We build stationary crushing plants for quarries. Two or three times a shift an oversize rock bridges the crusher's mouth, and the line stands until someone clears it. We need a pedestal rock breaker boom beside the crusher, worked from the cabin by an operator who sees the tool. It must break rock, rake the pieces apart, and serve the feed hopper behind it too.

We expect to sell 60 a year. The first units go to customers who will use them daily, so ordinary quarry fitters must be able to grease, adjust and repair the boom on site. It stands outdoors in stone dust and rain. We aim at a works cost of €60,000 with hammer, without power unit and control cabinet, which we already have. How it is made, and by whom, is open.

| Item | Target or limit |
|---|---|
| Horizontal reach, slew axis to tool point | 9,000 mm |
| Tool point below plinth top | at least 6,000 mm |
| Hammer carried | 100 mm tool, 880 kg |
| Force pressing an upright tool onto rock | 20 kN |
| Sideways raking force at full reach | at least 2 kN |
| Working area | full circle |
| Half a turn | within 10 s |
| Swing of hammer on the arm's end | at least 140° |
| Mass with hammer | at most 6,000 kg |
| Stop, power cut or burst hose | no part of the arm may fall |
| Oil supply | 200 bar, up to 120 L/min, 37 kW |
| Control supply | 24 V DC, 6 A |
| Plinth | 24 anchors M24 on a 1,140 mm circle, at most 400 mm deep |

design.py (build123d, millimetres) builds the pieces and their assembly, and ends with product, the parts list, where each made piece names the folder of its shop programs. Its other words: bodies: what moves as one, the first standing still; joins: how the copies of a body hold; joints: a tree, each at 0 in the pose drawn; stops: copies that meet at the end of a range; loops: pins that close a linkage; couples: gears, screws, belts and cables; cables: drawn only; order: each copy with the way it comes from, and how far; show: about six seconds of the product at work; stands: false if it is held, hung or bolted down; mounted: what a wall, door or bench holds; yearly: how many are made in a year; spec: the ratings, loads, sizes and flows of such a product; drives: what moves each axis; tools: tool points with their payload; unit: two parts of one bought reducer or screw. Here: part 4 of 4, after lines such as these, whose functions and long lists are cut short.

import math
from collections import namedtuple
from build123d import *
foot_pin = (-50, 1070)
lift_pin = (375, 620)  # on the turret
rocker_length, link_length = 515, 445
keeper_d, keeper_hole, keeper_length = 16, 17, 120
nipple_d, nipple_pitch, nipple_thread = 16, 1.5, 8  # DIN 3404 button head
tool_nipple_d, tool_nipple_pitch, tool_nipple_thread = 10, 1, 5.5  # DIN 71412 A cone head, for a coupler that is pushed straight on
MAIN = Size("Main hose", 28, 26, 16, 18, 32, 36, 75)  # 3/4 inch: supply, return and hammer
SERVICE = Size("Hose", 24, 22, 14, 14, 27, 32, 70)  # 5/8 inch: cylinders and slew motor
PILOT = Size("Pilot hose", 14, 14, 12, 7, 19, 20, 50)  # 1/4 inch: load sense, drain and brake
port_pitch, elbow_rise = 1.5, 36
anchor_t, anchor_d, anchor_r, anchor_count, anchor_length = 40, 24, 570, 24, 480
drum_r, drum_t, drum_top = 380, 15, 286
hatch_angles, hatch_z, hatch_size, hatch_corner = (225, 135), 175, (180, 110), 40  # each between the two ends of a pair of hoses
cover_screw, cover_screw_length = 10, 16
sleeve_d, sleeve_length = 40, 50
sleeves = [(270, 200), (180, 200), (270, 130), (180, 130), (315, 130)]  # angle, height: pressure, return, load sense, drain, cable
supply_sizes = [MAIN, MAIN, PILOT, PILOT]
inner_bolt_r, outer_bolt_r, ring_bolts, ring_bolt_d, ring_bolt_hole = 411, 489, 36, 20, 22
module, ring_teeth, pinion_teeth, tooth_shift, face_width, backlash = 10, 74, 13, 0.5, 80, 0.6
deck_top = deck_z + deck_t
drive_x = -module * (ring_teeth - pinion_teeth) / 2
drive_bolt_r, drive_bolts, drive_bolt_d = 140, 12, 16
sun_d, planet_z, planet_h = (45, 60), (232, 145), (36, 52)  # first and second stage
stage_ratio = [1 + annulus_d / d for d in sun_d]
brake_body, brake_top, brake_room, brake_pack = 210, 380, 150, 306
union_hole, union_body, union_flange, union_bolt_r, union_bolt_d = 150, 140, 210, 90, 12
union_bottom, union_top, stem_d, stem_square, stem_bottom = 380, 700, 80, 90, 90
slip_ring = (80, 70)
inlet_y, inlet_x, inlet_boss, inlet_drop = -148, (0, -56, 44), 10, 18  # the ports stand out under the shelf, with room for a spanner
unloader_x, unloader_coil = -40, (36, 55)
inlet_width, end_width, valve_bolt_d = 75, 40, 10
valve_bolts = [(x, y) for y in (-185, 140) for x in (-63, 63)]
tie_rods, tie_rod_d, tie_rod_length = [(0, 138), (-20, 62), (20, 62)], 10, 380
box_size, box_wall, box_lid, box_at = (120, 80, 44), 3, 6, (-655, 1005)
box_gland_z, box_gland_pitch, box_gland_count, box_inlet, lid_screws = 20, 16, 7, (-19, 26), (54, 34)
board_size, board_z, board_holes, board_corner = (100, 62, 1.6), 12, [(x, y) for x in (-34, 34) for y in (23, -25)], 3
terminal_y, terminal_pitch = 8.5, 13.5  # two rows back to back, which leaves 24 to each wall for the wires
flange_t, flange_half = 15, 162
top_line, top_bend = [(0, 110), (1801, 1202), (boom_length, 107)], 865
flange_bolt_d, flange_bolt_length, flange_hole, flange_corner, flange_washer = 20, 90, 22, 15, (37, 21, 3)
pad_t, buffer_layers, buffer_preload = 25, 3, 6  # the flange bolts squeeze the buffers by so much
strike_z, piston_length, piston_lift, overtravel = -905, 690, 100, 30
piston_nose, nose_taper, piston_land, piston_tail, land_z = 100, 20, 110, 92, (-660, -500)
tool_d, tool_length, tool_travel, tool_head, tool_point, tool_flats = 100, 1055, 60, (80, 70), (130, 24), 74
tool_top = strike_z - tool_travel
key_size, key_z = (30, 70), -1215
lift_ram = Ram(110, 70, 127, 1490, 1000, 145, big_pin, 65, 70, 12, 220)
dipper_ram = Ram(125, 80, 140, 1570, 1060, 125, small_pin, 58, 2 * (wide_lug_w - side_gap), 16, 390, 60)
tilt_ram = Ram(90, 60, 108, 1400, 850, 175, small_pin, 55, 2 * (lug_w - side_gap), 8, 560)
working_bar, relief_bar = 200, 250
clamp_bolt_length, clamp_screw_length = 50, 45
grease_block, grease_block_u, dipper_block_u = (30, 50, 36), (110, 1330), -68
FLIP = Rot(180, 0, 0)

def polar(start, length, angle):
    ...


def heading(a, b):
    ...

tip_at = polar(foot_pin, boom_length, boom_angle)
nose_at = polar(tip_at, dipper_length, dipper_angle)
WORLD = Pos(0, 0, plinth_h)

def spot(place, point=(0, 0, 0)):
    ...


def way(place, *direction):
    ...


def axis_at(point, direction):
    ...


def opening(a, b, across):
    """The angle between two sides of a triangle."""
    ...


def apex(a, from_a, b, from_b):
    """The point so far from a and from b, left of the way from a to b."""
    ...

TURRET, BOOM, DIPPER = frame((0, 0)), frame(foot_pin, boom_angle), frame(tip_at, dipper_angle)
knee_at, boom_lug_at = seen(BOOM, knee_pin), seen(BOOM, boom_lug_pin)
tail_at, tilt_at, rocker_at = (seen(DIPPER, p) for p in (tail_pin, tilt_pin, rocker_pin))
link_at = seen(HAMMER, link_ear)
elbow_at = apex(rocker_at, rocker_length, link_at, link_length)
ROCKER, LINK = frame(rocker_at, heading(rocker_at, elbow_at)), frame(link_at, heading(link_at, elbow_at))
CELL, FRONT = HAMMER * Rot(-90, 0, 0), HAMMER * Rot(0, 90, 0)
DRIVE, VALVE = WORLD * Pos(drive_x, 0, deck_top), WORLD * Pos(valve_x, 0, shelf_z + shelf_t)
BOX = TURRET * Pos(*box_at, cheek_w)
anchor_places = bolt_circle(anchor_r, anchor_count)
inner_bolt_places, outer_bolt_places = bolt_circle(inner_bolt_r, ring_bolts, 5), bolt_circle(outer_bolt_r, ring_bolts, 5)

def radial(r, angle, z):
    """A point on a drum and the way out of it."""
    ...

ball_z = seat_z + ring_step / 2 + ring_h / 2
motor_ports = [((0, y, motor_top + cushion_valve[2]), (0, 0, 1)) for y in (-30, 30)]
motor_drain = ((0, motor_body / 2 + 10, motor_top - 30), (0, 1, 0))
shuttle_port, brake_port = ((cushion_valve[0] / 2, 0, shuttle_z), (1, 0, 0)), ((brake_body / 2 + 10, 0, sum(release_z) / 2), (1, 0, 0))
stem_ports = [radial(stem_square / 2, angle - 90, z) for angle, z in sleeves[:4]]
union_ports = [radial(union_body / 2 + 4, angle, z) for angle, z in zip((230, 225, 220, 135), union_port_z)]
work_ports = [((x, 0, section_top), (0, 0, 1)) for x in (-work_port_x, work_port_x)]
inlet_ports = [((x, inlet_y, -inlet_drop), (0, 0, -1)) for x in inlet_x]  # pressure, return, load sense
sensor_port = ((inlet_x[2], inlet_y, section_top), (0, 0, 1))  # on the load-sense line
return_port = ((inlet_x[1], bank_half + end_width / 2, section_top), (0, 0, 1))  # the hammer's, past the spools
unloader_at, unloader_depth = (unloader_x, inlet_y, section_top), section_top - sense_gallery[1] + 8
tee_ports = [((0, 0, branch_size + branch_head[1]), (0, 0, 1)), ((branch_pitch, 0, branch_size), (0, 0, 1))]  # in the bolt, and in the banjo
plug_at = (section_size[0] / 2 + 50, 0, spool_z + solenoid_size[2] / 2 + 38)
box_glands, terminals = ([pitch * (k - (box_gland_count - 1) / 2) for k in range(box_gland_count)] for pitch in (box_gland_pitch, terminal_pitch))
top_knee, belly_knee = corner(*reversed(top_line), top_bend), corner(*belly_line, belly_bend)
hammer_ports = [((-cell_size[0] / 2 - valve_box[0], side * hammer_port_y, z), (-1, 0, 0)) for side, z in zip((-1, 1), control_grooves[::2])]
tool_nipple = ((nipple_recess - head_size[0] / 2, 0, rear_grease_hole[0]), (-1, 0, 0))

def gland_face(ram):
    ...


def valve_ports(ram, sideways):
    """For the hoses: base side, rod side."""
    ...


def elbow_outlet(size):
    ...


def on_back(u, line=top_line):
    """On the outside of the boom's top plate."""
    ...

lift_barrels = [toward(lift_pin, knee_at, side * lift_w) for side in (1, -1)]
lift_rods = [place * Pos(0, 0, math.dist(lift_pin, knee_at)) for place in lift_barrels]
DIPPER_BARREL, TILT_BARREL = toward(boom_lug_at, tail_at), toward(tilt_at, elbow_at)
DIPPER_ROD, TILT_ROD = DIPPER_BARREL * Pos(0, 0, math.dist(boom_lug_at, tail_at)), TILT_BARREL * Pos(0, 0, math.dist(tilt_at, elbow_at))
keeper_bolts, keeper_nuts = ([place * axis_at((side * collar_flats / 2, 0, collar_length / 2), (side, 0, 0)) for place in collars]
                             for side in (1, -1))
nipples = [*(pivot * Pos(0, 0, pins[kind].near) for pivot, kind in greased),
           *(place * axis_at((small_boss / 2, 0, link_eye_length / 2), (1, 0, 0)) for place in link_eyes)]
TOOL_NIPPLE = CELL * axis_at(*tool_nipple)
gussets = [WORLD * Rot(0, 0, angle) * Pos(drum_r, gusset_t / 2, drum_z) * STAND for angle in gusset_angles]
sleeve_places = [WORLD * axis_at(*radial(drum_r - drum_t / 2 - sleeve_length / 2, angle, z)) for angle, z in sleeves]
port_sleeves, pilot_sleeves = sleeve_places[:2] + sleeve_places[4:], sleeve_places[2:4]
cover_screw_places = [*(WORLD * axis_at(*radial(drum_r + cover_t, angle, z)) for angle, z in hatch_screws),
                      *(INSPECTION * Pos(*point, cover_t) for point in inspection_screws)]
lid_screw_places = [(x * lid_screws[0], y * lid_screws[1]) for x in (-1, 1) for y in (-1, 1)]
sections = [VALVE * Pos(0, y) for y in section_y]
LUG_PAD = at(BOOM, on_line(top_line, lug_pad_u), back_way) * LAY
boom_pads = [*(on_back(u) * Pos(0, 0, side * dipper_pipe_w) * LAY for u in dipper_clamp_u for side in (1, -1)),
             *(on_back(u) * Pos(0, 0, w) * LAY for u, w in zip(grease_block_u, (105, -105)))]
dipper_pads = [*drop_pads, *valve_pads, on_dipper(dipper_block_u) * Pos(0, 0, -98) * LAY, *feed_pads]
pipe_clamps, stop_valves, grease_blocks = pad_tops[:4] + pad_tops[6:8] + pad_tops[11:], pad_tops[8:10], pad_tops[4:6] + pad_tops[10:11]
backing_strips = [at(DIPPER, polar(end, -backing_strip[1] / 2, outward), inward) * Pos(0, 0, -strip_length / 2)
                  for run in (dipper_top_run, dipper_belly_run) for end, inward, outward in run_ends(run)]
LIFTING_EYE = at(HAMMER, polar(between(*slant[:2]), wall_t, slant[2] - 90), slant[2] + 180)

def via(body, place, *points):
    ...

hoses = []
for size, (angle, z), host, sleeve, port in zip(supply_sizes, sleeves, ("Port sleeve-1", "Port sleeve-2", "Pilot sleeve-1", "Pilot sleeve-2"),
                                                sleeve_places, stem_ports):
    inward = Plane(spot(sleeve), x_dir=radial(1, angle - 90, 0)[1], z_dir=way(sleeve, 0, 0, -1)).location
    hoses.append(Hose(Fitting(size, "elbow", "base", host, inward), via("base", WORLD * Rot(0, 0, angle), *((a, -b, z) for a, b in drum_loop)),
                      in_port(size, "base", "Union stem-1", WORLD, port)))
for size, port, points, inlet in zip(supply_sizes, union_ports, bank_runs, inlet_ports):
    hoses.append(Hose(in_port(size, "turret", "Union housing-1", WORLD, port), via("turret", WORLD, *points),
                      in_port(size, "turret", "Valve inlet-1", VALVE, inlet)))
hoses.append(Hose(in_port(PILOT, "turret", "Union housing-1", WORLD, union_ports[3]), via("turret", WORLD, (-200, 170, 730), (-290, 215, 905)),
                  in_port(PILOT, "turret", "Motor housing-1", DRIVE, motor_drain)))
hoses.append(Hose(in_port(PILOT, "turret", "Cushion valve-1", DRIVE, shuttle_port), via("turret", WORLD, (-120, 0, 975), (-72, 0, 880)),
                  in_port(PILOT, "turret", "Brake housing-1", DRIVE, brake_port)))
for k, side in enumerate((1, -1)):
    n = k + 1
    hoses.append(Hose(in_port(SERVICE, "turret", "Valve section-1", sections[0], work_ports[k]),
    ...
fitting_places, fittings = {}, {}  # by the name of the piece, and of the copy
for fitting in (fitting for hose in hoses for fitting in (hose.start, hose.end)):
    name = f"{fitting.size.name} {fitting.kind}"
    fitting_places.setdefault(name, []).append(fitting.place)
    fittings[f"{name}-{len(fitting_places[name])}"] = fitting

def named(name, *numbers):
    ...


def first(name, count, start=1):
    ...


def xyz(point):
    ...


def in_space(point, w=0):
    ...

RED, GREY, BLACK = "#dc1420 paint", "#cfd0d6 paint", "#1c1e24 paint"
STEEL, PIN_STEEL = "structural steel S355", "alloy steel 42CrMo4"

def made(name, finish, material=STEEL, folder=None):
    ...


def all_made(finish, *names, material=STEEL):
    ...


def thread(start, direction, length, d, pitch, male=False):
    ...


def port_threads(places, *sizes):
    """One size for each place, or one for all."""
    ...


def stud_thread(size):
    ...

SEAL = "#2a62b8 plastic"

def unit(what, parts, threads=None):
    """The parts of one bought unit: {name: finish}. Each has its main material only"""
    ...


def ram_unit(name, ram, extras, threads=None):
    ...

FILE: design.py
# The pins are of quenched and tempered bar. Ring, drive and flange bolts are of grade 10.9, and torqued on bare steel, the flange's on
# hardened washers; other screws in tapped steel are set with threadlocker.
pieces = {
    "Anchor plate": {**made("Anchor plate", GREY)["Anchor plate"],
                     "threads": [thread((*point, 0), (0, 0, 1), anchor_t, anchor_d, 3) for point in anchor_places]},
    **made("Anchor ring", "steel"),  # bare, for the concrete to grip
    **all_made(GREY, "Base flange", "Drum", "Gusset", "Ring seat", "Grease pan", "Pan wall", "Port sleeve", "Pilot sleeve", "Hatch cover",
               "Deck", "Inspection cover", "Skirt", "Cheek", "Cheek rib", "Cross plate", "Lift lug", "Valve shelf"),
    **all_made(RED, "Foot web", "Lower web", "Knee web", "Upper web", "Backing angle", "Boom top plate", "Boom belly plate", "Tip belly plate",
               "Lower diaphragm", "Upper diaphragm", "Foot wall", "Tip wall", "Foot boss", "Knee boss", "Knee ring", "Lamp boss", "Fork plate",
               "Tip top plate", "Lug pad", "Lug rib", "Boom lug", "Pipe post", "Tip post",
               "Dipper web", "Dipper top plate", "Dipper belly plate", "Nose cap", "Dipper diaphragm", "Heel doubler", "Nose doubler", "Pivot boss",
               "Nose boss", "Tail plate", "Backing strip", "Tilt pad", "Tail lug", "Tilt lug", "Wear bar", "Rocker", "Link eye", "Link bar",
               "Weld plate",
               "Housing flange", "Side plate", "Front plate", "Rear plate", "Sole plate", "Scuff plate", "Long rib", "Short rib", "Lifting eye"),
    **all_made(BLACK, "Bracket plate", "Bracket ear", "Bracket rib", "Bracket ring"),
    **made("Turret collar", GREY, folder="big_collar"), **made("Boom collar", RED, folder="big_collar"), **made("End collar", BLACK),
    **made("Arm collar", RED, folder="small_collar"), **made("Bracket collar", BLACK, folder="small_collar"),
    **all_made(GREY, "Foot pin", "Lift pin", material=PIN_STEEL),
    **all_made(RED, "Tip pin", "Cylinder pin", "Tilt pin", "Rocker pin", material=PIN_STEEL),
    **made("Knee pin", BLACK, PIN_STEEL), **made("Bracket pin", "#8b8d93 paint", PIN_STEEL),
    **all_made("bronze", "Big bush", "Small bush", material="phosphor bronze"),
    **all_made("steel", "Big shim", "Small shim", "Side shim", "End shim", "Upper side shim", "Front shim", "Rear shim",
               material="stainless steel 304"),
    **made("Name plate", "stainless steel", "stainless steel 304"),
    **all_made(BLACK, "Hammer pipe", "Tilt pipe", "Dipper pipe", "Feed pipe", "Drop pipe", material="mild steel S235"),
    **all_made("black plastic", "Top buffer", "Bottom buffer", material="TPU"),  # polyurethane slab of 90 Shore A
    **all_made("black plastic", "Side pad", "End pad", "Upper side pad", "Front pad", "Rear pad", material="PA6"),  # cast nylon wear plate
    **made("Cover gasket", "black rubber", "rubber NBR"), **made("Terminal board", "green", "FR4"),
    **{name: {"bought": size} for name, size in {
        "Anchor": f"ROD M{anchor_d}x{anchor_length}", "Anchor washer": f"ISO7089 M{anchor_d}", "Anchor nut": f"ISO7040 M{anchor_d}",
        "Cage nut": f"ISO4032 M{anchor_d}", "Cover screw": f"ISO4017 M{cover_screw}x{cover_screw_length}",
        "Drive bolt": f"ISO4762 M{drive_bolt_d}x50", "Union bolt": f"ISO4762 M{union_bolt_d}x35", "Valve bolt": f"ISO4017 M{valve_bolt_d}x25",
        "Tie rod": f"ROD M{tie_rod_d}x{tie_rod_length}", "Tie rod nut": f"ISO4032 M{tie_rod_d}",
        "Box screw": "ISO4762 M5x12", "Board screw": "ISO4762 M3x8", "Lid screw": "ISO4762 M3x16",
        "Clamp bolt": f"ISO4017 M8x{clamp_bolt_length}", "Clamp nut": "ISO4032 M8", "Clamp screw": f"ISO4762 M6x{clamp_screw_length}",
        "Keeper bolt": f"ISO4017 M{keeper_d}x{keeper_length}", "Keeper nut": f"ISO7040 M{keeper_d}"}.items()},
    **{name: {"bought": size, "finish": "blackened steel"} for name, size in {
        "Inner ring bolt": f"ISO4762 M{ring_bolt_d}x100", "Outer ring bolt": f"ISO4017 M{ring_bolt_d}x120",
        "Flange bolt": f"ISO4017 M{flange_bolt_d}x{flange_bolt_length}", "Flange nut": f"ISO7040 M{flange_bolt_d}",
        "Flange washer": f"ISO7089 M{flange_bolt_d}"}.items()},
    **unit("four-point slewing bearing 013.30.900, 1022 mm, 74 internal teeth of module 10",
           {"Inner ring": "blackened steel", "Outer ring": "blackened steel", "Ball set": "steel", "Upper ring seal": "black rubber",
            "Lower ring seal": "black rubber"}),
    **unit("planetary slew gearbox 20:1, 4 kN m, with pinion, disc brake, 100 cm3 hydraulic motor and cushion valve",
           {"Gear housing": BLACK, "Bearing cup": "steel", "Bearing cone": "steel", "Shaft seal": "black rubber", "Pinion shaft": "steel",
            "Second planet": "steel",
            "First carrier": "steel", "First planet": "steel", "Motor rotor": "steel", "Brake housing": BLACK, "Brake disc": "bronze",
            "Brake plate": "steel",
            "Brake piston": "steel", "Motor housing": BLACK, "Cushion valve": BLACK, "Shuttle ball": "steel"},
           {"Motor housing": port_threads([motor_drain], PILOT), "Brake housing": port_threads([brake_port], PILOT),
            "Cushion valve": port_threads(motor_ports, SERVICE) + port_threads([shuttle_port], PILOT)}),
    **unit("rotary union, 4 passages, 25 MPa, with 14-way current collector 24 V 8 A",
           {"Union stem": "steel", "Union housing": BLACK, "Slip ring": "black plastic"},
           {"Union stem": port_threads(stem_ports, *supply_sizes), "Union housing": port_threads(union_ports, *supply_sizes)}),
    **unit("load-sensing proportional valve module, 120 L/min, 25 MPa, twin solenoid 24 V 0.9 A",
           {"Valve section": BLACK, "Hammer section": BLACK, "Valve spool": "steel", "Valve solenoid": BLACK, "Lever housing": BLACK,
            "Hand lever": "black plastic"},
           {"Valve section": port_threads(work_ports, SERVICE), "Hammer section": port_threads(work_ports[:1], MAIN)}),
    **unit("inlet module with relief valve, 25 MPa, and unloading valve 24 V 0.8 A", {"Valve inlet": "zinc steel", "Unloading valve": BLACK},
           {"Valve inlet": port_threads([*inlet_ports, sensor_port], *supply_sizes)
            + [thread((x, y, 0), (0, 0, 1), 22, valve_bolt_d, 1.5) for x, y in valve_bolts if y < 0]}),
    **unit("end module with return port for a valve bank", {"Valve end": "zinc steel"},
           {"Valve end": port_threads([return_port], MAIN) + [thread((x, y, 0), (0, 0, 1), 22, valve_bolt_d, 1.5) for x, y in valve_bolts if y > 0]}),
    **unit("pressure sensor 40 MPa, 24 V, 4-20 mA", {"Pressure sensor": "stainless steel"}, {"Pressure sensor": stud_thread(PILOT)}),
    **unit("junction box 120 x 80 x 50, IP66, with fixing lugs and 8 cable glands", {"Junction box": "#d9dadc plastic"},
           {"Junction box": [thread((*point, board_z), (0, 0, -1), 8, 3, 0.5) for point in board_holes]
            + [thread((*point, box_size[2]), (0, 0, -1), 11, 3, 0.5) for point in lid_screw_places]}),
    **unit("lid with gasket for junction box 120 x 80", {"Box lid": "#e8d020 plastic"}),
    **unit("keyed panel socket, 14 poles, 24 V 8 A, M26 x 1.5", {"Cable socket": "nickel"}, {"Cable socket": stud_thread(MAIN)}),
    **ram_unit("Lift", lift_ram, {"barrel pipe": BLACK, "valve": BLACK, "cartridge": BLACK},
               {"Lift valve": port_threads(valve_ports(lift_ram, True), SERVICE)}),
    **ram_unit("Dipper", dipper_ram, {"barrel pipe": BLACK, "valve": BLACK, "cartridge": BLACK, "pipe band": BLACK, "pipe cap": BLACK},
               {"Dipper valve": port_threads(valve_ports(dipper_ram, False), SERVICE)}),
    **ram_unit("Tilt", tilt_ram, {"barrel pipe": BLACK, "valve": BLACK, "cartridge": BLACK, "base pipe": "zinc steel", "head pipe": "zinc steel",
                                  "pipe band": BLACK, "pipe cap": BLACK}),
    **unit("hydraulic impact cylinder (hammer cell) with 100 mm tool, 80-110 L/min, 15-17 MPa, 350-700 blows a minute",
           {"Back head": BLACK, "Hammer cylinder": BLACK, "Front head": BLACK, "Seal retainer": "steel", "Oil seal": SEAL, "Gas seal": SEAL,
            "Control spool": "steel",
            "Valve cap": "steel", "Hammer piston": "chrome", "Ring bush": "steel", "Front bush": "steel", "Tie bolt": "blackened steel",
            "Tool key": "blackened steel", "Stop pin": "blackened steel", "Pin plug": "black rubber", "Tool": "blackened steel"},
           {"Hammer cylinder": port_threads(hammer_ports, MAIN),
            "Front head": [thread(tool_nipple[0], (1, 0, 0), tool_nipple_thread + 4, tool_nipple_d, tool_nipple_pitch)]}),
    **unit("dust seal 70 x 85 x 8", {"Big dust seal": SEAL}), **unit("dust seal 60 x 75 x 8", {"Small dust seal": SEAL}),
    **unit("grease nipple DIN 3404 M16 x 1.5", {"Grease nipple": "zinc steel"},
           {"Grease nipple": [thread((0, 0, 0), (0, 0, -1), nipple_thread, nipple_d, nipple_pitch, True)]}),
    **unit("grease nipple DIN 71412 A M10 x 1", {"Tool nipple": "zinc steel"},
           {"Tool nipple": [thread((0, 0, 0), (0, 0, -1), tool_nipple_thread, tool_nipple_d, tool_nipple_pitch, True)]}),
    **unit("grease distributor block, 4 ways", {"Grease block": "zinc steel"}),
    **unit("twin pipe clamp DIN 3015-3, 22 mm, half", {"Twin clamp": "#d9dadc plastic"}),
    **unit("pipe clamp DIN 3015-1, 22 mm, half", {"Pipe clamp": "#d9dadc plastic"}),
    **unit("cover plate for twin pipe clamp DIN 3015-3", {"Twin cover": "zinc steel"}),
    **unit("cover plate for pipe clamp DIN 3015-1", {"Clamp cover": "zinc steel"}),
    **unit("ball valve 22L, 25 MPa", {"Stop valve": "zinc steel"}),
    **unit("banjo branch fitting M22 x 1.5 with hollow bolt, 25 MPa", {"Branch": "zinc steel", "Branch bolt": "zinc steel"},
           {"Branch": port_threads(tee_ports[1:], SERVICE), "Branch bolt": stud_thread(SERVICE) + port_threads(tee_ports[:1], SERVICE)}),
}
for size, kind, *_ in fittings.values():
    name, stud = f"{size.name} {kind}", f"swivel stud M{size.port} x {port_pitch}"
    what = {"end": "cutting-ring nut 22L", "stud": stud, "elbow": f"elbow and {stud}"}[kind]
    pieces.update(unit(f"hose end for {size.hose} mm hose, with {what}", {name: "zinc steel"}, None if kind == "end" else {name: stud_thread(size)}))


def pair(name):
    return first(name, 2)


def keepers(*numbers):
    return named("Keeper bolt", *numbers) + named("Keeper nut", *numbers)


def one(*names):
    return [f"{name}-1" for name in names]


def barrel_parts(name, n=1):
    valve = [f"{name} barrel pipe-{n}", f"{name} valve-{n}", *first(f"{name} cartridge", 2, 2 * n - 1)]
    pipes, bands = {"Lift": (valve, 0), "Dipper": (valve, 1), "Tilt": (valve + one("Tilt base pipe", "Tilt head pipe"), 1)}[name]
    return [f"{name} barrel-{n}", f"{name} gland-{n}", *first(f"{name} rod seal", 3, 3 * n - 2), f"{name} eye bush-{n}", *pipes,
            *first(f"{name} pipe band", bands), *first(f"{name} pipe cap", bands)]


def rod_parts(name, n=1):
    return [f"{name} rod-{n}", f"{name} rod eye-{n}", f"{name} piston-{n}", *first(f"{name} piston ring", 3, 3 * n - 2),
            f"{name} eye bush-{n + (2 if name == 'Lift' else 1)}"]


turret_weldment = [*one("Deck", "Skirt", "Cross plate", "Valve shelf"), *pair("Cheek"), *pair("Cheek rib"), *pair("Lift lug"),
                   *first("Turret collar", 3)]
drive_case = [*one("Gear housing", "Shaft seal", "Brake housing", "Brake piston", "Motor housing", "Cushion valve", "Shuttle ball"),
              *pair("Bearing cup"), *first("Brake plate", 3)]
valve_cores = [*([f"Valve section-{n}", f"Valve spool-{n}"] + one("Hand lever") * (n == 1) for n in (1, 2, 3, 4)),
               ["Hammer section-1", "Valve spool-5"]]
valve_sections = [[*core, f"Valve solenoid-{n}", f"Lever housing-{n}"] for n, core in enumerate(valve_cores, 1)]
valve_bank = [*one("Valve inlet", "Unloading valve", "Valve end"), *first("Tie rod", 3), *first("Tie rod nut", 6),
              *(copy for parts in valve_sections for copy in parts)]
hammer_cell = [*one("Back head", "Hammer cylinder", "Front head", "Seal retainer", "Control spool", "Valve cap", "Ring bush", "Front bush"),
               *first("Oil seal", 3), *pair("Gas seal"), *first("Tie bolt", 4), *pair("Tool key"), *first("Stop pin", 4), *first("Pin plug", 4)]
bodies = {
    "base": one("Anchor plate"),
    "turret": [*turret_weldment, *drive_case, *valve_bank, *first("Outer ring bolt", ring_bolts), *first("Drive bolt", drive_bolts),
               *first("Union bolt", 4),
               *one("Name plate", "Outer ring", "Ball set", "Upper ring seal", "Union housing", "Slip ring", "Pressure sensor", "Junction box",
                    "Box lid", "Terminal board", "Foot pin", "Grease nipple", "Inspection cover", "Cover gasket"), *named("Cover screw", 9, 10),
               *pair("Branch"), *pair("Branch bolt"), *first("Valve bolt", 4), *pair("Box screw"), *first("Board screw", 4), *first("Lid screw", 4),
               *pair("Lift pin"), *keepers(1, 2, 3), *first("Big shim", 6)],
    "pinion": [*one("Pinion shaft"), *pair("Bearing cone"), *first("Second planet", 3)],
    "carrier": [*one("First carrier"), *first("First planet", 3)],
    "motor rotor": [*one("Motor rotor"), *first("Brake disc", 3)],
    "boom": [*(copy for name in ("Foot web", "Lower web", "Knee web", "Upper web", "Knee ring", "Fork plate", "Boom lug", "Tip post", "End collar",
                                 "Big bush", "Big dust seal",
                                 "Hammer pipe", "Tilt pipe", "Dipper pipe", "Grease block", "Small shim") for copy in pair(name)),
             *one("Boom top plate", "Boom belly plate", "Tip belly plate", "Lower diaphragm", "Upper diaphragm", "Foot wall", "Tip wall", "Foot boss",
                  "Knee boss", "Tip top plate", "Lug pad", "Lug rib", "Knee pin", "Tip pin", "Cylinder pin", "Arm collar"),
             *first("Backing angle", 8), *first("Boom collar", 3), *first("Lamp boss", 3), *first("Pipe post", 8),
             *first("Twin clamp", 24), *first("Twin cover", 14), *first("Clamp bolt", 12), *pair("Clamp nut"), *first("Clamp cover", 4),
             *first("Weld plate", 6), *first("Pipe clamp", 8), *first("Clamp screw", 12), *keepers(4, 5, 6, 7, 8, 9), *first("Big shim", 6, 7),
             "Grease nipple-2"],
    "dipper": [*(copy for name in ("Dipper web", "Heel doubler", "Nose doubler", "Nose boss", "Tail lug", "Tilt lug", "Feed pipe", "Drop pipe",
                                   "Stop valve") for copy in pair(name)),
               *one("Dipper top plate", "Dipper belly plate", "Nose cap", "Dipper diaphragm", "Pivot boss", "Tail plate", "Tilt pad", "Tilt pin"),
               *first("Backing strip", 4), *first("Wear bar", 3), *named("Arm collar", 2, 3), "Cylinder pin-2",
               *keepers(10, 11), *named("Big bush", 3, 4), *named("Big dust seal", 3, 4), *first("Small bush", 4), *first("Small dust seal", 4),
               *first("Small shim", 4, 3),
               *first("Weld plate", 7, 7), *first("Pipe clamp", 8, 9), *first("Clamp cover", 4, 5), *first("Clamp screw", 14, 13), "Grease block-3"],
    "rocker": [*pair("Rocker"), *pair("Rocker pin"), *named("Arm collar", 4, 5), *keepers(12, 13), *first("Small shim", 6, 7),
               *named("Grease nipple", 3, 4)],
    "link": [*pair("Link eye"), *pair("Link bar"), "Nose boss-3", *first("Small bush", 4, 5), *first("Small dust seal", 6, 5),
             *named("Grease nipple", 7, 8)],
    "hammer": [*hammer_cell, *one("Bracket plate", "Bracket rib", "Housing flange", "Front plate", "Rear plate", "Sole plate", "Lifting eye",
                                  "Bottom buffer", "Front pad", "Rear pad", "Front shim"),
               *(copy for name in ("Bracket ear", "Bracket collar", "Bracket ring", "Bracket pin", "Side plate", "Scuff plate", "Long rib",
                                   "Short rib", "Side pad", "End pad", "Upper side pad", "Side shim", "End shim", "Upper side shim", "Rear shim")
                 for copy in pair(name)),
               *first("Flange bolt", 12), *first("Flange nut", 12), *first("Flange washer", 24), *first("Top buffer", buffer_layers),
               *keepers(14, 15), *first("Small shim", 4, 13), *named("Grease nipple", 5, 6), "Tool nipple-1"],
    "piston": one("Hammer piston"),
    "tool": one("Tool"),
    **{f"lift barrel {n}": barrel_parts("Lift", n) for n in (1, 2)}, **{f"lift rod {n}": rod_parts("Lift", n) for n in (1, 2)},
    "dipper barrel": barrel_parts("Dipper"), "dipper rod": rod_parts("Dipper"), "tilt barrel": barrel_parts("Tilt"), "tilt rod": rod_parts("Tilt"),
}
for copy, fitting in fittings.items():
    bodies[fitting.body].append(copy)


def joined(how, piece, *others):
    return [[piece, other, how] for other in others]


def weld(piece, *others):
    """MAG fillet or butt weld."""
    return joined("weld", piece, *others)


joins = [
    *weld("Drum-1", *one("Base flange", "Ring seat", "Grease pan"), *first("Port sleeve", 3), *pair("Pilot sleeve"), *first("Gusset", len(gussets))),
    *weld("Base flange-1", *first("Gusset", len(gussets))), *weld("Ring seat-1", *first("Gusset", len(gussets))), *weld("Pan wall-1", "Grease pan-1"),
    *weld("Deck-1", *one("Skirt", "Cross plate"), *pair("Cheek"), *pair("Cheek rib"), *pair("Lift lug")),
    *weld("Cross plate-1", *pair("Cheek"), *pair("Lift lug")),
    *weld("Cheek-1", "Cheek rib-1", "Valve shelf-1", "Turret collar-2"),
    *weld("Cheek-2", "Cheek rib-2", "Valve shelf-1", "Turret collar-1", "Turret collar-3"),
    ["Name plate-1", "Cheek-1", "glue"],
    *weld("Boom belly plate-1", *one("Tip belly plate", "Lower diaphragm", "Upper diaphragm", "Foot boss")),
    *weld("Foot wall-1", *pair("Foot web"), *one("Boom top plate", "Foot boss")),
    *weld("Tip wall-1", *pair("Upper web"), *one("Tip top plate", "Tip belly plate")),
    *weld("Lower diaphragm-1", *pair("Knee web")), *weld("Upper diaphragm-1", *pair("Knee web")),
    *weld("Boom top plate-1", "Lug pad-1", *first("Pipe post", 4), *first("Weld plate", 6)),
    *weld("Tip top plate-1", "Lug pad-1", *first("Pipe post", 4, 5), *pair("Tip post")),
    *weld("Lug pad-1", "Lug rib-1", *pair("Knee web"), *pair("Boom lug")), *weld("Boom lug-2", "Arm collar-1"),
    *weld("Knee boss-1", *pair("Knee ring"), *pair("Boom collar")), *weld("Knee web-1", *first("Lamp boss", 3)), *weld("Fork plate-2", "Boom collar-3"),
    *weld("Dipper belly plate-1", *one("Tail plate", "Nose cap", "Dipper diaphragm"), *first("Wear bar", 3)),
    *weld("Dipper top plate-1", *one("Tail plate", "Nose cap", "Tilt pad"), "Weld plate-11"), *weld("Dipper diaphragm-1", *pair("Dipper web")),
    *weld("Dipper top plate-1", *pair("Backing strip")), *weld("Dipper belly plate-1", *named("Backing strip", 3, 4)),
    *weld("Tail plate-1", *named("Backing strip", 2, 3)),
    *weld("Tail plate-1", *pair("Dipper web"), *pair("Tail lug")), *weld("Tilt pad-1", *pair("Tilt lug")), *weld("Pivot boss-1", *pair("Heel doubler")),
    *weld("Tail lug-2", "Arm collar-2"), *weld("Tilt lug-2", "Arm collar-3"), *weld("Rocker-2", *named("Arm collar", 4, 5)),
    *weld("Bracket plate-1", *pair("Bracket ear"), "Bracket rib-1"), *weld("Bracket ear-1", *pair("Bracket ring"), "Bracket rib-1"),
    *weld("Bracket ear-2", *pair("Bracket collar"), "Bracket rib-1"),
    *weld("Rear plate-1", *one("Housing flange", "Sole plate", "Lifting eye")), *weld("Front plate-1", *one("Housing flange", "Sole plate")),
    *weld("Housing flange-1", *pair("Long rib"), *pair("Short rib")), *weld("Sole plate-1", *pair("Scuff plate")),
    # Elastic polyurethane adhesive keeps each picked shim on the back of its pad.
    *([f"{name} shim-{n}", f"{name} pad-{n}", "glue"] for name in ("Side", "End", "Upper side") for n in (1, 2)),
    ["Front shim-1", "Front pad-1", "glue"], *joined("glue", "Rear pad-1", *pair("Rear shim")),
    *([f"Big shim-{8 + n}", f"End collar-{n}", "glue"] for n in (1, 2)),  # so that they don't turn with the lift rods' eyes
]
for n in (1, 2):
    webs = [f"{name} web-{n}" for name in ("Foot", "Lower", "Knee", "Upper")]
    joins += [
        *(seam_weld for a, b in zip(webs, webs[1:]) for seam_weld in weld(a, b)), *weld("Boom top plate-1", *webs[:3]),
        *weld("Tip top plate-1", *webs[2:]), *weld("Boom belly plate-1", *webs[:3]),
        *weld(webs[0], "Foot boss-1"), *weld(webs[1], *first("Backing angle", 2, 4 * n - 3)),
        *weld(webs[2], "Knee boss-1", f"Knee ring-{n}"),
        *weld(webs[3], "Tip belly plate-1", f"Fork plate-{n}", *first("Backing angle", 2, 4 * n - 1)),
        *weld(f"Dipper web-{n}", *one("Dipper top plate", "Dipper belly plate", "Nose cap", "Pivot boss"), *pair("Nose boss"), f"Heel doubler-{n}",
              f"Nose doubler-{n}", *named("Weld plate", 6 + n, 8 + n, 11 + n)),
        *weld(f"Nose doubler-{n}", *pair("Nose boss")),
        *weld(f"Link bar-{n}", f"Link eye-{n}", "Nose boss-3"),
        *weld(f"Side plate-{n}", *one("Housing flange", "Front plate", "Rear plate", "Sole plate"), f"Scuff plate-{n}", f"Long rib-{n}",
              f"Short rib-{n}"),
        *joined("crimp", f"Stop valve-{n}", f"Feed pipe-{n}", f"Drop pipe-{n}"),  # nuts and cutting rings, which can be undone
        *(clamped for name in ("Hammer pipe", "Tilt pipe") for clamped in joined("clamp", f"{name}-{n}", *named("Twin clamp", *range(2 * n, 25, 4)))),
        *joined("clamp", f"Dipper pipe-{n}", *named("Pipe clamp", 2 * n, 2 * n + 4)), *joined("clamp", f"Drop pipe-{n}", f"Pipe clamp-{2 * n + 8}"),
        *joined("clamp", f"Feed pipe-{n}", f"Pipe clamp-{2 * n + 12}"),
    ]
big_seats = ["Foot boss-1"] * 2 + ["Pivot boss-1"] * 2
small_seats = [f"Nose boss-{n}" for n in (1, 1, 2, 2, 3, 3)] + pair("Link eye") * 2
for name, seats in (("Big bush", big_seats), ("Big dust seal", big_seats), ("Small bush", small_seats[:8]), ("Small dust seal", small_seats)):
    joins += [[f"{name}-{n}", seat, "press"] for n, seat in enumerate(seats, 1)]
joins += [[copy, fitting.host, "crimp"] for copy, fitting in fittings.items() if fitting.kind == "end"]  # nuts and cutting rings

# ---- Ranges follow from the cylinders' strokes.
PITCH = [0, -1, 0]


def stroke_ends(ram):
    return ram.closed, ram.closed + ram.stroke


def swing(pivot, base, end, length):
    """How far the angle between a cylinder's two pins opens when it has this length."""
    sides = math.dist(pivot, base), math.dist(pivot, end)
    return opening(*sides, length) - opening(*sides, math.dist(base, end))


def tilt_angle(length):
    elbow = apex(tilt_at, length, rocker_at, rocker_length)
    return heading(nose_at, apex(elbow, link_length, nose_at, math.dist(nose_at, link_at))) - heading(nose_at, link_at)


def hinge(name, on, moves, point, limits=None, w=0):
    return {"name": name, "type": "hinge", "on": on, "moves": moves, "at": in_space(point, w), "axis": PITCH,
            **({"range": [round(a, 2) for a in sorted(limits)]} if limits else {})}


def upright(name, on, moves, x, z, **more):
    return {"name": name, "type": "hinge", "on": on, "moves": moves, "at": in_space((x, z)), "axis": [0, 0, 1], **more}


def slide(name, on, moves, place, limits, **more):
    return {"name": name, "type": "slide", "on": on, "moves": moves, "at": xyz(spot(place)), "axis": way(place, 0, 0, 1),
            "range": [round(a, 2) for a in limits], **more}


# Name, suffix, cylinder, the link under its base and under its rod, their pins, and its place.
rams = [*(("lift", f" {n}", lift_ram, "turret", "boom", lift_pin, knee_at, lift_barrels[n - 1]) for n in (1, 2)),
        ("dipper", "", dipper_ram, "boom", "dipper", boom_lug_at, tail_at, DIPPER_BARREL),
        ("tilt", "", tilt_ram, "dipper", "rocker", tilt_at, elbow_at, TILT_BARREL)]

joints = [
    upright("slew", "base", "turret", 0, ball_z),  # all round, by the rotary union and the slip ring
    hinge("boom", "turret", "boom", foot_pin, [swing(foot_pin, lift_pin, knee_at, length) for length in stroke_ends(lift_ram)]),
    hinge("dipper", "boom", "dipper", tip_at, [-swing(tip_at, boom_lug_at, tail_at, length) for length in stroke_ends(dipper_ram)]),
    hinge("tilt", "dipper", "hammer", nose_at, [tilt_angle(length) for length in stroke_ends(tilt_ram)]),
    hinge("rocker", "dipper", "rocker", rocker_at), hinge("link", "hammer", "link", link_at),
    upright("pinion", "turret", "pinion", drive_x, deck_top), upright("carrier", "turret", "carrier", drive_x, deck_top + planet_z[0]),
    upright("motor rotor", "turret", "motor rotor", drive_x, deck_top + brake_top),
    slide("blow", "hammer", "piston", CELL * Pos(0, 0, land_z[0]), (-overtravel, piston_lift)),
    slide("tool", "hammer", "tool", CELL * Pos(0, 0, key_z), (0, tool_travel), holds_by="load"),
]
loops, stops = [{"between": ["link", "rocker"], "at": in_space(elbow_at), "axis": PITCH}], []
for name, suffix, ram, under, over, base, end, place in rams:
    w, travel = -spot(place).Y, [length - math.dist(base, end) for length in stroke_ends(ram)]
    joints += [hinge(f"{name} barrel{suffix}", under, f"{name} barrel{suffix}", base, w=w),
               slide(f"{name} stroke{suffix}", f"{name} barrel{suffix}", f"{name} rod{suffix}", place * Pos(0, 0, gland_face(ram)), travel)]
    loops.append({"between": [f"{name} rod{suffix}", over], "at": in_space(end, w), "axis": PITCH})
    n = suffix.strip() or 1
    stops += [{"joint": f"{name} stroke{suffix}", "at": round(limit, 2), "between": [f"{name.title()} piston-{n}", f"{name.title()} {part}-{n}"]}
              for limit, part in zip(travel, ("barrel", "gland"))]
stops += [{"joint": "blow", "at": -overtravel, "between": one("Hammer piston", "Hammer cylinder")},
          {"joint": "blow", "at": piston_lift, "between": one("Hammer piston", "Seal retainer")},
          {"joint": "tool", "at": 0, "between": one("Tool", "Tool key")}, {"joint": "tool", "at": tool_travel, "between": one("Tool", "Ring bush")}]


def ram_drive(joint, name, ram, count, mm_a_degree, speed, brake):
    """At working and at relief pressure, and braked by holding valves."""
    per_bar = count * math.pi / 4 * ram.bore ** 2 / 10 * math.degrees(abs(mm_a_degree)) / 1000
    return {"joint": joint, "by": one(f"{name} barrel", f"{name} rod"), "rated": round(per_bar * working_bar, -3),
            "peak": round(per_bar * relief_bar, -3), "speed": speed, "brake": brake}


def leverage(angle_at, length):
    return 2 / (angle_at(length + 1) - angle_at(length - 1))


# At its worst leverage, pushing or pulling, the arm's weight takes 71% of the lift cylinders' working force, 91% of the dipper's and 66% of the
# tilt cylinder's. The slew section is limited to 150 bar, which gives the gearbox's rated torque, and the cushion valve opens at 190.
drives = [
    {"joint": "slew", "by": one("Motor housing", "Motor rotor"), "rated": 22000, "peak": 28000, "speed": 24, "brake": True},
    ram_drive("boom", "Lift", lift_ram, 2, leverage(lambda length: swing(foot_pin, lift_pin, knee_at, length), math.dist(lift_pin, knee_at)), 6,
              True),
    ram_drive("dipper", "Dipper", dipper_ram, 1,
              leverage(lambda length: swing(tip_at, boom_lug_at, tail_at, length), math.dist(boom_lug_at, tail_at)), 9, True),
    ram_drive("tilt", "Tilt", tilt_ram, 1, leverage(tilt_angle, math.dist(tilt_at, elbow_at)), 20, True),
    {"joint": "blow", "by": one("Hammer cylinder", "Hammer piston"), "rated": 24000, "peak": 28000, "speed": 8000, "brake": False},
]


# ---- Hoses and cables
def cable(d, start, points, end, finish="black rubber"):
    """Start and end are (body, place), the place's Z looking into the cable."""
    stations = [(start[0], spot(start[1])), *points, (end[0], spot(end[1]))]
    inner = [xyz(((b - a).normalized() + (c - b).normalized()).normalized()) for (_, a), (_, b), (_, c) in zip(stations, stations[1:], stations[2:])]
    ways = [way(start[1], 0, 0, 1), *inner, way(end[1], 0, 0, -1)]
    return {"d": d, "finish": finish, "through": [[body, xyz(point), along] for (body, point), along in zip(stations, ways)]}


def ferrule_end(fitting):
    root = fitting.place * elbow_outlet(fitting.size) if fitting.kind == "elbow" else fitting.place
    return fitting.body, root * Pos(0, 0, fitting.size.length)


def outlet(block_number, x, y):
    return grease_blocks[block_number] * axis_at((x * (grease_block[0] / 2 + 12), 8 * y, grease_block[2] / 2), (x, 0, 0))


def eye_nipple(place, ram):
    return place * axis_at((ram.eye + 12, 0, 0), (1, 0, 0))


def under_pipes(*points):
    """Over the knee: each point by its turn from the lower leg, its height over the top plate and its w."""
    return via("boom", BOOM, *((*polar(top_knee, top_bend + flange_t + rise, heading(*top_line[:2]) + 90 + turn), w) for turn, rise, w in points))


def lead_crest(plug):
    """A lead leaves the bank along its row of plugs; the further it comes, the higher it lies."""
    far = plug.Y - inlet_y
    return Vector(plug.X - 15, inlet_y - 60 + 0.25 * far, spot(VALVE).Z + 275 + 0.15 * far)


plugs = [*(place * axis_at(plug_at, (0, 0, 1)) for place in reversed(sections)), VALVE * Pos(unloader_at) * Pos(0, 0, unloader_coil[1]),
         VALVE * axis_at(*sensor_port) * Pos(0, 0, 55)]
cables = [
    *(cable(hose.start.size.hose, ferrule_end(hose.start), hose.points, ferrule_end(hose.end)) for hose in hoses),
    cable(12, ("base", sleeve_places[4] * Pos(0, 0, sleeve_length - MAIN.thread) * FLIP),
          via("base", WORLD, radial(drum_r - 60, *sleeves[4])[0], radial(150, sleeves[4][0], 50)[0], radial(45, sleeves[4][0], 22)[0],
              (0, 0, stem_bottom - 10), (0, 0, stem_bottom + 40)),
          ("base", WORLD * Pos(0, 0, union_top - 1) * FLIP)),
    cable(12, ("turret", WORLD * axis_at((0, -slip_ring[0] / 2 - 20, union_top + slip_ring[1] / 2), (0, -1, 0))),
          via("turret", WORLD, (-90, -170, 725), (-200, -195, 745), (-335, -200, 760), (-430, -300, 820), (-455, -322, 950))
          + via("turret", BOX, (box_size[0] / 2 + 50, *box_inlet), (box_size[0] / 2 + 10, *box_inlet), (box_size[0] / 2 - 10, *box_inlet)),
          ("turret", BOX * axis_at((25, box_inlet[0], box_inlet[1] - 3), (1, 0, 0)))),
    *(cable(5, ("turret", BOX * axis_at((terminal, terminal_y + 5, box_gland_z - 2), (0, 1, 0))),
            via("turret", BOX, *((x, box_size[1] / 2 + out, box_gland_z) for out in (-4, 10, 45)))
            + [("turret", lead_crest(spot(plug)))],
            ("turret", plug)) for terminal, x, plug in zip(terminals, box_glands, plugs)),
    cable(8, ("boom", outlet(0, 1, 1)),
          via("boom", on_back(500), (0, 20, 105)) + via("boom", on_back(1000), (-190, 20, 105), (-60, 32, 103), (60, 72, 50), (170, 68, -65)),
          ("boom", outlet(1, -1, 1))),
    cable(6, ("boom", outlet(1, 1, 1)), under_pipes((-14, 18, -85), (-17.5, 7, -10), (-18, 6, 100), (-18, 4, 205)),
          ("lift rod 1", eye_nipple(lift_rods[0], lift_ram))),
    cable(6, ("boom", outlet(1, 1, -1)), under_pipes((-13, 14, -112), (-16.5, 6, -140), (-18, 5, -205)),
          ("lift rod 2", eye_nipple(lift_rods[1], lift_ram))),
    cable(6, ("dipper", outlet(2, -1, 1)), via("dipper", DIPPER, (-330, 680, -60), (-627, 668, -20), (-765, 500, 0)),
          ("dipper rod", eye_nipple(DIPPER_ROD, dipper_ram))),
    cable(6, ("dipper", outlet(2, 1, 1)), via("dipper", DIPPER, (250, 660, -90), (385, 700, -30)),
          ("tilt barrel", eye_nipple(TILT_BARREL, tilt_ram))),
]


def flow(start, end):
    """From just inside one fitting's mouth to just inside another's."""
    mouths = [xyz(spot(ferrule_end(fitting)[1], (0, 0, -5))) for fitting in (start, end)]
    return {"of": "oil", "bar": relief_bar, "in": mouths[0], "out": mouths[1], "bore": start.size.way - 2}


def fittings_on(*hosts):
    return [fitting for fitting in fittings.values() if fitting.host in hosts]


flows = [flow(*fittings_on("Hammer pipe-1")), flow(*fittings_on("Tilt pipe-1")), flow(*fittings_on("Dipper pipe-1")),
         flow(*fittings_on("Feed pipe-1", "Drop pipe-1")), *map(flow, fittings_on("Union stem-1"), fittings_on("Union housing-1"))]

# ---- Order of assembly
ABOVE, BELOW, NEAR, FAR = [0, 0, 1], [0, 0, -1], [0, -1, 0], [0, 1, 0]
SIDES = (NEAR, FAR)


def put(copies, direction=None, travel=100):
    copies = [copies] if isinstance(copies, str) else copies
    return {"put": copies, **({"from": direction, "travel": travel} if direction else {})}


def by_way(copies, *moves):
    """Straight moves from its place outward, each a direction and a length."""
    return {"put": copies, "path": [xyz(Vector(direction) * length) for direction, length in moves]}


def from_outside(name, places, direction, travel):
    """The copies of a bolt circle come in toward the slew axis, and then along their own."""
    return [by_way([f"{name}-{n}"], (direction, travel), (Vector(point).normalized(), 200)) for n, point in enumerate(places, 1)]


def from_sides(name, travel=100, start=1):
    return [put(f"{name}-{start + k}", side, travel) for k, side in enumerate(SIDES)]


def along_z(name, places, travel, numbers=None, sign=1):
    """Each copy comes along its own axis."""
    return [put(f"{name}-{n}", way(places[n - 1], 0, 0, sign), travel) for n in numbers or range(1, len(places) + 1)]


def group(name, *steps):
    return {"group": name, "steps": list(steps)}


def bushed(size, start):
    return [*from_sides(f"{size} bush", 100, start), *from_sides(f"{size} dust seal", 20, start)]


def locked(*numbers):
    return [*along_z("Keeper bolt", keeper_bolts, keeper_length + 10, numbers), *along_z("Keeper nut", keeper_nuts, 26, numbers)]


def shims(size, start, direction, travel=150):
    return put(first(f"{size} shim", 2, start), direction, travel)


def shimmed(name, backs):
    return [group(f"{name.lower()} lining {n}", put(f"{name} pad-{n}"), put(f"{name} shim-{n}", back, 20)) for n, back in enumerate(backs, 1)]


def boom_side(n):
    """Spliced from both faces, lying flat."""
    inward = SIDES[2 - n]
    return group(f"boom side {n}", put(f"Knee web-{n}"), *(put(f"{name} web-{n}", inward, 50) for name in ("Lower", "Upper", "Foot")),
                 put(f"Knee ring-{n}", SIDES[n - 1]), put(first("Backing angle", 4, 4 * n - 3), inward, 60))


def fitted_to(*hosts):
    return [copy for copy, fitting in fittings.items() if fitting.host.startswith(hosts)]


def straight_in(copy, travel=25):
    return put(copy, way(fittings[copy].place, 0, 0, 1), travel)


def stud_in(copy, direction, travel, out=20):
    return by_way([copy], (way(fittings[copy].place, 0, 0, 1), out), (direction, travel))


drum_studs, union_studs = fitted_to("Port sleeve", "Pilot sleeve", "Union stem"), fitted_to("Union housing")
inlet_studs, hammer_studs, drive_studs = fitted_to("Valve inlet"), fitted_to("Hammer cylinder"), fitted_to("Brake", "Cushion", "Motor")
other_fittings = [copy for copy in fittings if copy not in drum_studs + union_studs + inlet_studs + hammer_studs + drive_studs]
BOOM_UP, BOOM_DOWN, DIPPER_OUT, DIPPER_IN = way(BOOM, 0, 1, 0), way(BOOM, 0, -1, 0), way(DIPPER, 0, 1, 0), way(DIPPER, 0, -1, 0)
HAMMER_UP, HAMMER_DOWN = way(CELL, 0, 0, 1), way(CELL, 0, 0, -1)
HAMMER_ENDS = way(CELL, 1, 0, 0), way(CELL, -1, 0, 0)
pads = boom_pads + dipper_pads
order = [
    group("base", put("Base flange-1"), put("Drum-1", ABOVE), put(first("Gusset", len(gussets)), ABOVE, 230), put("Grease pan-1", ABOVE),
          put("Pan wall-1", ABOVE),
          put("Ring seat-1", ABOVE), *along_z("Port sleeve", port_sleeves, 60), *along_z("Pilot sleeve", pilot_sleeves, 60)),
    group("turret", put("Deck-1"), put("Skirt-1", ABOVE, 150), put("Cross plate-1", ABOVE), put(pair("Lift lug"), [1, 0, 0], 400),
          *from_sides("Cheek", 300), *from_sides("Cheek rib", 300),
          put("Valve shelf-1", [-1, 0, 0], 250), put("Turret collar-2", NEAR), put(named("Turret collar", 1, 3), FAR)),
    boom_side(1), boom_side(2),
    group("boom belly", put("Boom belly plate-1"), put("Tip belly plate-1", BOOM_DOWN)),
    group("boom top", put("Boom top plate-1"), *(put(copy, way(LUG_PAD, 1, 0, 0)) for copy in one("Lug pad", "Tip top plate")),
          put("Lug rib-1", way(LUG_PAD, 0, 0, -1))),
    # The bosses go in while the boxes are open: each is welded to the web inside, and to its ring or doubler outside.
    group("boom", put("@boom side 2"), put(one("Lower diaphragm", "Upper diaphragm", "Tip wall"), NEAR, 350),
          put("@boom side 1", NEAR), put("Foot boss-1", NEAR, 620), put("Knee boss-1", NEAR, 380), put("Foot wall-1", BOOM_UP),
          put("@boom belly", BOOM_DOWN), put("@boom top", BOOM_UP, 200), *from_sides("Boom collar"),
          put(first("Lamp boss", 3), NEAR), *from_sides("Fork plate"), put("Boom collar-3", FAR),
          put(pair("Boom lug"), BOOM_UP), put("Arm collar-1", FAR, 150),
          put(first("Pipe post", 8), BOOM_UP), put(pair("Tip post"), BOOM_UP), put(first("Weld plate", 6), BOOM_UP),
          *bushed("Big", 1)),
    *(group(f"dipper side {n}", put(f"Dipper web-{n}"), put([f"Heel doubler-{n}", f"Nose doubler-{n}"], side)) for n, side in enumerate(SIDES, 1)),
    group("dipper tail", put("Tail plate-1"), put("Backing strip-2", way(backing_strips[1], 0, -1, 0), 20),
          put("Backing strip-3", way(backing_strips[2], 0, 1, 0), 20)),
    group("dipper belly", put("Dipper belly plate-1"), put("Backing strip-4", DIPPER_OUT, 20)),
    group("dipper top", put("Dipper top plate-1"), put("Backing strip-1", DIPPER_IN, 20)),
    group("dipper", put("@dipper side 2"), put("Dipper diaphragm-1", NEAR, 300), put("@dipper side 1", NEAR),
          put(["Pivot boss-1", *pair("Nose boss")], NEAR, 300),
          put("@dipper tail", way(DIPPER, -1, 0, 0), 300), put("@dipper belly", DIPPER_IN, 150),
          put("@dipper top", DIPPER_OUT), put("Nose cap-1", way(DIPPER, 1, 0, 0), 300),
          put(pair("Tail lug"), way(DIPPER, -1, 0, 0), 300),
          put(["Tilt pad-1", "Weld plate-11"], DIPPER_OUT), put(pair("Tilt lug"), DIPPER_OUT),
          put(named("Arm collar", 2, 3), FAR, 120), put(first("Wear bar", 3), DIPPER_IN),
          put(named("Weld plate", 7, 9, 12), NEAR), put(named("Weld plate", 8, 10, 13), FAR),
          *bushed("Big", 3), *bushed("Small", 1), *bushed("Small", 3)),
    group("link", put("Nose boss-3"), put(pair("Link bar"), way(LINK, 1, 0, 0)), put(pair("Link eye"), way(LINK, 1, 0, 0)),
          *bushed("Small", 5), *bushed("Small", 7), put("Small dust seal-9", FAR, 20), put("Small dust seal-10", NEAR, 20),
          *along_z("Grease nipple", nipples, 20, (7, 8))),
    group("far rocker", put("Rocker-2"), put(named("Arm collar", 4, 5), FAR)),
    group("bracket", put("Bracket plate-1"), put("Bracket rib-1", HAMMER_UP), put(pair("Bracket ear"), HAMMER_UP, 150),
          put(pair("Bracket ring"), NEAR), put(pair("Bracket collar"), FAR)),
    *shimmed("Side", SIDES), *shimmed("End", HAMMER_ENDS), *shimmed("Upper side", SIDES), *shimmed("Front", HAMMER_ENDS[:1]),
    group("rear lining", put("Rear pad-1"), put(pair("Rear shim"), HAMMER_ENDS[1], 20)),
    group("hammer", put("Side plate-2"), put(one("Front plate", "Rear plate"), NEAR, 300), put("Side plate-1", NEAR),
          put("Housing flange-1", HAMMER_UP), put("Sole plate-1", HAMMER_DOWN),
          *from_sides("Scuff plate"), *from_sides("Long rib"), *from_sides("Short rib"), put("Lifting eye-1", way(LIFTING_EYE, 0, 1, 0), 150),
          *(put(f"@{name} lining {n}", HAMMER_UP, 1450) for name in ("side", "end") for n in (1, 2)), put("Bottom buffer-1", HAMMER_UP, 1450),
          *(put(f"@{name}", HAMMER_UP, 900) for name in ("upper side lining 1", "upper side lining 2", "front lining 1")),
          put([*hammer_cell, "Hammer piston-1", "Tool-1"], HAMMER_UP, 2100), put("Tool nipple-1", way(TOOL_NIPPLE, 0, 0, 1), 80),
          put("@rear lining", HAMMER_UP, 150),
          *(put(copy, HAMMER_UP) for copy in first("Top buffer", buffer_layers)), put("@bracket", HAMMER_UP),
          *(by_way(first(name, 6, start + 6 * k), move, (side, 150)) for k, side in enumerate(SIDES)
            for name, start, move in (("Flange washer", 1, (HAMMER_UP, 5)), ("Flange bolt", 1, (HAMMER_UP, flange_bolt_length + 1)),
                                      ("Flange washer", 13, (HAMMER_DOWN, 42)), ("Flange nut", 1, (HAMMER_DOWN, 40))))),
    *(group(f"flank line {n}", put(f"Stop valve-{n}"), put(f"Feed pipe-{n}", way(stop_valves[0], -1, 0, 0), 30),
            put(f"Drop pipe-{n}", way(stop_valves[0], 1, 0, 0), 30)) for n in (1, 2)),

    group("pedestal", put("@base"), put("Cable socket-1", way(sleeve_places[4], 0, 0, 1), 30),
          put(one("Inner ring", "Outer ring", "Ball set", "Upper ring seal", "Lower ring seal"), ABOVE),
          put(first("Inner ring bolt", ring_bolts), ABOVE, 130),
          put("@turret", ABOVE, 150), *from_outside("Outer ring bolt", outer_bolt_places, BELOW, 125), put("Name plate-1", NEAR, 20),
          put([*drive_case, *bodies["pinion"], *bodies["carrier"], *bodies["motor rotor"]], ABOVE, 900),
          put(first("Drive bolt", drive_bolts), ABOVE, 800),
          put(one("Union stem", "Union housing", "Slip ring"), ABOVE, 1150), put(first("Union bolt", 4), ABOVE, 800),
          *(stud_in(copy, BELOW, 250) for copy in drum_studs), *(stud_in(copy, ABOVE, 750) for copy in union_studs), *map(straight_in, drive_studs),
          put("Cover gasket-1", ABOVE, 20), put("Inspection cover-1", ABOVE, 20),
          *(put(f"Hatch cover-{n}", radial(1, angle, 0)[1], 200) for n, angle in enumerate(hatch_angles, 1)),
          *along_z("Cover screw", cover_screw_places, 200)),

    put("Anchor plate-1"), put(first("Anchor", anchor_count), ABOVE, 400), put(first("Cage nut", anchor_count), BELOW),
    put("Anchor ring-1", BELOW), put(first("Cage nut", anchor_count, anchor_count + 1), BELOW), put("@pedestal", ABOVE),
    *from_outside("Anchor washer", anchor_places, ABOVE, 45), *from_outside("Anchor nut", anchor_places, ABOVE, 45),
    group("valve bank", put(one("Valve inlet", "Unloading valve")), *(put(parts, FAR) for parts in valve_sections), put("Valve end-1", FAR),
          put(first("Tie rod", 3), FAR, 400),
          put(first("Tie rod nut", 3), NEAR, 30), put(first("Tie rod nut", 3, 4), FAR, 30)),
    put("@valve bank", ABOVE, 150), put(first("Valve bolt", 4), BELOW, 40), put("Pressure sensor-1", ABOVE, 30),
    *(put([f"Branch-{n}", f"Branch bolt-{n}"], ABOVE, 30) for n in (1, 2)),
    *(stud_in(copy, NEAR, 250, 25) for copy in inlet_studs),
    put("Junction box-1", NEAR), put(pair("Box screw"), NEAR, 60), put("Terminal board-1", NEAR, 50), put(first("Board screw", 4), NEAR, 50),
    put("Box lid-1", NEAR, 20), put(first("Lid screw", 4), NEAR, 25),

    put("@boom", way(TURRET, 1, 1.5, 0), 600), shims("Big", 1, ABOVE, 200), put("Foot pin-1", NEAR, 730), *locked(1),
    *(put(barrel_parts("Lift", n) + rod_parts("Lift", n), way(TURRET, 1, 0.3, 0), 600) for n in (1, 2)),
    shims("Big", 3, [1, 0, 0]), shims("Big", 5, [1, 0, 0]), *from_sides("Lift pin", 200), *locked(2, 3),
    shims("Big", 7, ABOVE), put("Knee pin-1", NEAR, 690),
    *(group(f"knee collar {n}", put(f"End collar-{n}"), put(f"Big shim-{8 + n}", SIDES[2 - n], 20)) for n in (1, 2)),
    *(put(f"@knee collar {n}", side, 60) for n, side in enumerate(SIDES, 1)), *locked(4, 5, 7, 8),
    put("@dipper", [1, 0, 0], 300), shims("Big", 11, [1, 0, 0], 200), put("Tip pin-1", NEAR, 420), *locked(6),
    put(barrel_parts("Dipper") + rod_parts("Dipper"), ABOVE, 300), shims("Small", 1, ABOVE), shims("Small", 3, ABOVE),
    put(pair("Cylinder pin"), NEAR, 250), *locked(9, 10),
    put(barrel_parts("Tilt") + rod_parts("Tilt"), DIPPER_OUT, 300), shims("Small", 5, DIPPER_OUT), put("Tilt pin-1", NEAR, 250), *locked(11),
    put("@link", [1, 0, 0], 300), shims("Small", 7, [1, 0, 0]), *from_sides("Small shim", 60, 9), *from_sides("Small shim", 60, 11),
    put("Rocker-1", NEAR), put("@far rocker", FAR), put(pair("Rocker pin"), NEAR, 410), *locked(12, 13),
    put("@hammer", HAMMER_DOWN, 300), shims("Small", 13, [-1, 0, 0], 200), shims("Small", 15, [1, 0, 0]), put(pair("Bracket pin"), NEAR, 410),
    *locked(14, 15),
    put(first("Grease nipple", 6), NEAR, 20),

    *(step for n, side in enumerate(SIDES, 1) for step in (
        put(named("Twin clamp", *range(2 * n - 1, 25, 4)), side, 40), put([f"Hammer pipe-{n}", f"Tilt pipe-{n}"], side, 200),
        put(named("Twin clamp", *range(2 * n, 25, 4)), side, 40),
        put(named("Twin cover", *range(n, 13, 2)), side, 20), put(named("Clamp bolt", *range(n, 13, 2)), side, 60),
        put(f"Twin cover-{12 + n}", SIDES[2 - n], 20), put(f"Clamp nut-{n}", SIDES[2 - n], 20),
        put(named("Pipe clamp", 2 * n + 7, 2 * n + 11), side, 40), put(f"@flank line {n}", side),
        put(named("Pipe clamp", 2 * n + 8, 2 * n + 12), side, 40))),
    put(named("Pipe clamp", 1, 3, 5, 7), way(pads[0], 0, 0, 1), 40), put(pair("Dipper pipe"), way(pads[0], 0, 0, 1)),
    put(named("Pipe clamp", 2, 4, 6, 8), way(pads[0], 0, 0, 1), 40),
    *along_z("Clamp cover", pipe_clamps, 20), *along_z("Grease block", grease_blocks, 40),
    *(put(first("Clamp screw", 2, 2 * k + 1), way(pad, 0, 0, 1), 60) for k, pad in enumerate(pads)),
    *(straight_in(copy, 200) for copy in hammer_studs), *map(straight_in, other_fittings),
]

product = {
    "name": "Pedestal rock breaker boom, 9 m",
    "yearly": 60,
    "pieces": pieces,
    "bodies": bodies,
    "joins": joins,
    "joints": joints,
    "loops": loops,
    "stops": stops,
    "couples": [
        {"follows": "pinion", "drive": "slew", "ratio": -ring_teeth / pinion_teeth, "between": one("Pinion shaft", "Inner ring")},
        {"follows": "carrier", "drive": "pinion", "ratio": stage_ratio[1], "between": ["First carrier-1", "Second planet-1"], "unit": True},
        {"follows": "motor rotor", "drive": "carrier", "ratio": stage_ratio[0], "between": ["Motor rotor-1", "First planet-1"], "unit": True},
    ],
    "drives": drives,
    "tools": [{"on": "Tool-1", "at": xyz(spot(CELL, (0, 0, tool_top - tool_length))), "payload_kg": 0}],
    # Oil: up to 200 bar or 120 L/min from the 37 kW power unit, by the base's sleeves and the rotary union to the valve bank; return, load sense and
    # the motor's drain go back the same way. Section 1 feeds the slew motor, whose shuttle frees the brake through a hose of its own, 2 the lift
    # cylinders, 3 the dipper's, 4 the tilt cylinder. These four are vented at rest, so that the brake sets and the holding valves lose their pilot
    # pressure.
    # Those are double: they lock both sides of each piston, against weight and tool thrust alike, and relieve to the open lines at 250 bar.
    # Section 5 feeds the hammer with 90 L/min and 170 bar at most; its return goes to the end module, past all spools.
    # 24 V DC, 6 A from the control cabinet, by the base's socket, a 14-core cable of 0.75 mm2 and the slip ring to the terminal board.
    # Each coil (0.9 A) lies on 0 V, and gets its plus from a short-circuit-proof driver in the cabinet, so that an earth fault can't start a
    # movement: two coils each for slew, lift, dipper and tilt, one for the hammer, one (0.8 A) for the unloading valve. The pressure sensor (20 mA)
    # has the seventh lead, behind the board's fuse. The cabinet's stop button opens the power unit's contactor and cuts the 24 V: the unloading
    # valve opens, the spools centre, the holding valves shut, the brake sets.
    "cables": cables,
    "order": order,
    "show": [
        {"move": {"boom": 16, "dipper": 45, "tilt": -58}, "seconds": 1.3},
        {"move": {"slew": 40}, "seconds": 1},
        {"move": {"boom": -12, "tilt": -30}, "seconds": 1},
        {"move": {"boom": -12.5, "tool": tool_travel}, "seconds": 0.2},
        *({"move": {"blow": lift}, "seconds": seconds} for _ in range(3) for lift, seconds in ((piston_lift, 0.15), (0, 0.05))),
        {"move": {"boom": -2, "dipper": 19, "tilt": -14, "tool": 0}, "seconds": 0.7},
        {"move": {"boom": 5, "dipper": -20, "tilt": 18}, "seconds": 0.8},
        {"move": {"slew": 0, "boom": 3, "dipper": 0, "tilt": 0}, "seconds": 0.9},
    ],
    "stands": False,
    "mounted": one("Anchor plate"),
    "spec": {
        "grams": 4200000 + 880000,  # the boom system and its hammer
        "volts": 24,
        "mates": [["Base flange-1", f"PCD {2 * anchor_r}"]],
        "loads": [{"on": "Tool-1", "newtons": 20000, "way": HAMMER_UP}, {"in": "Hammer pipe-1", "bar": relief_bar}],  # pressed onto the rock
        "flows": flows,
    },
}
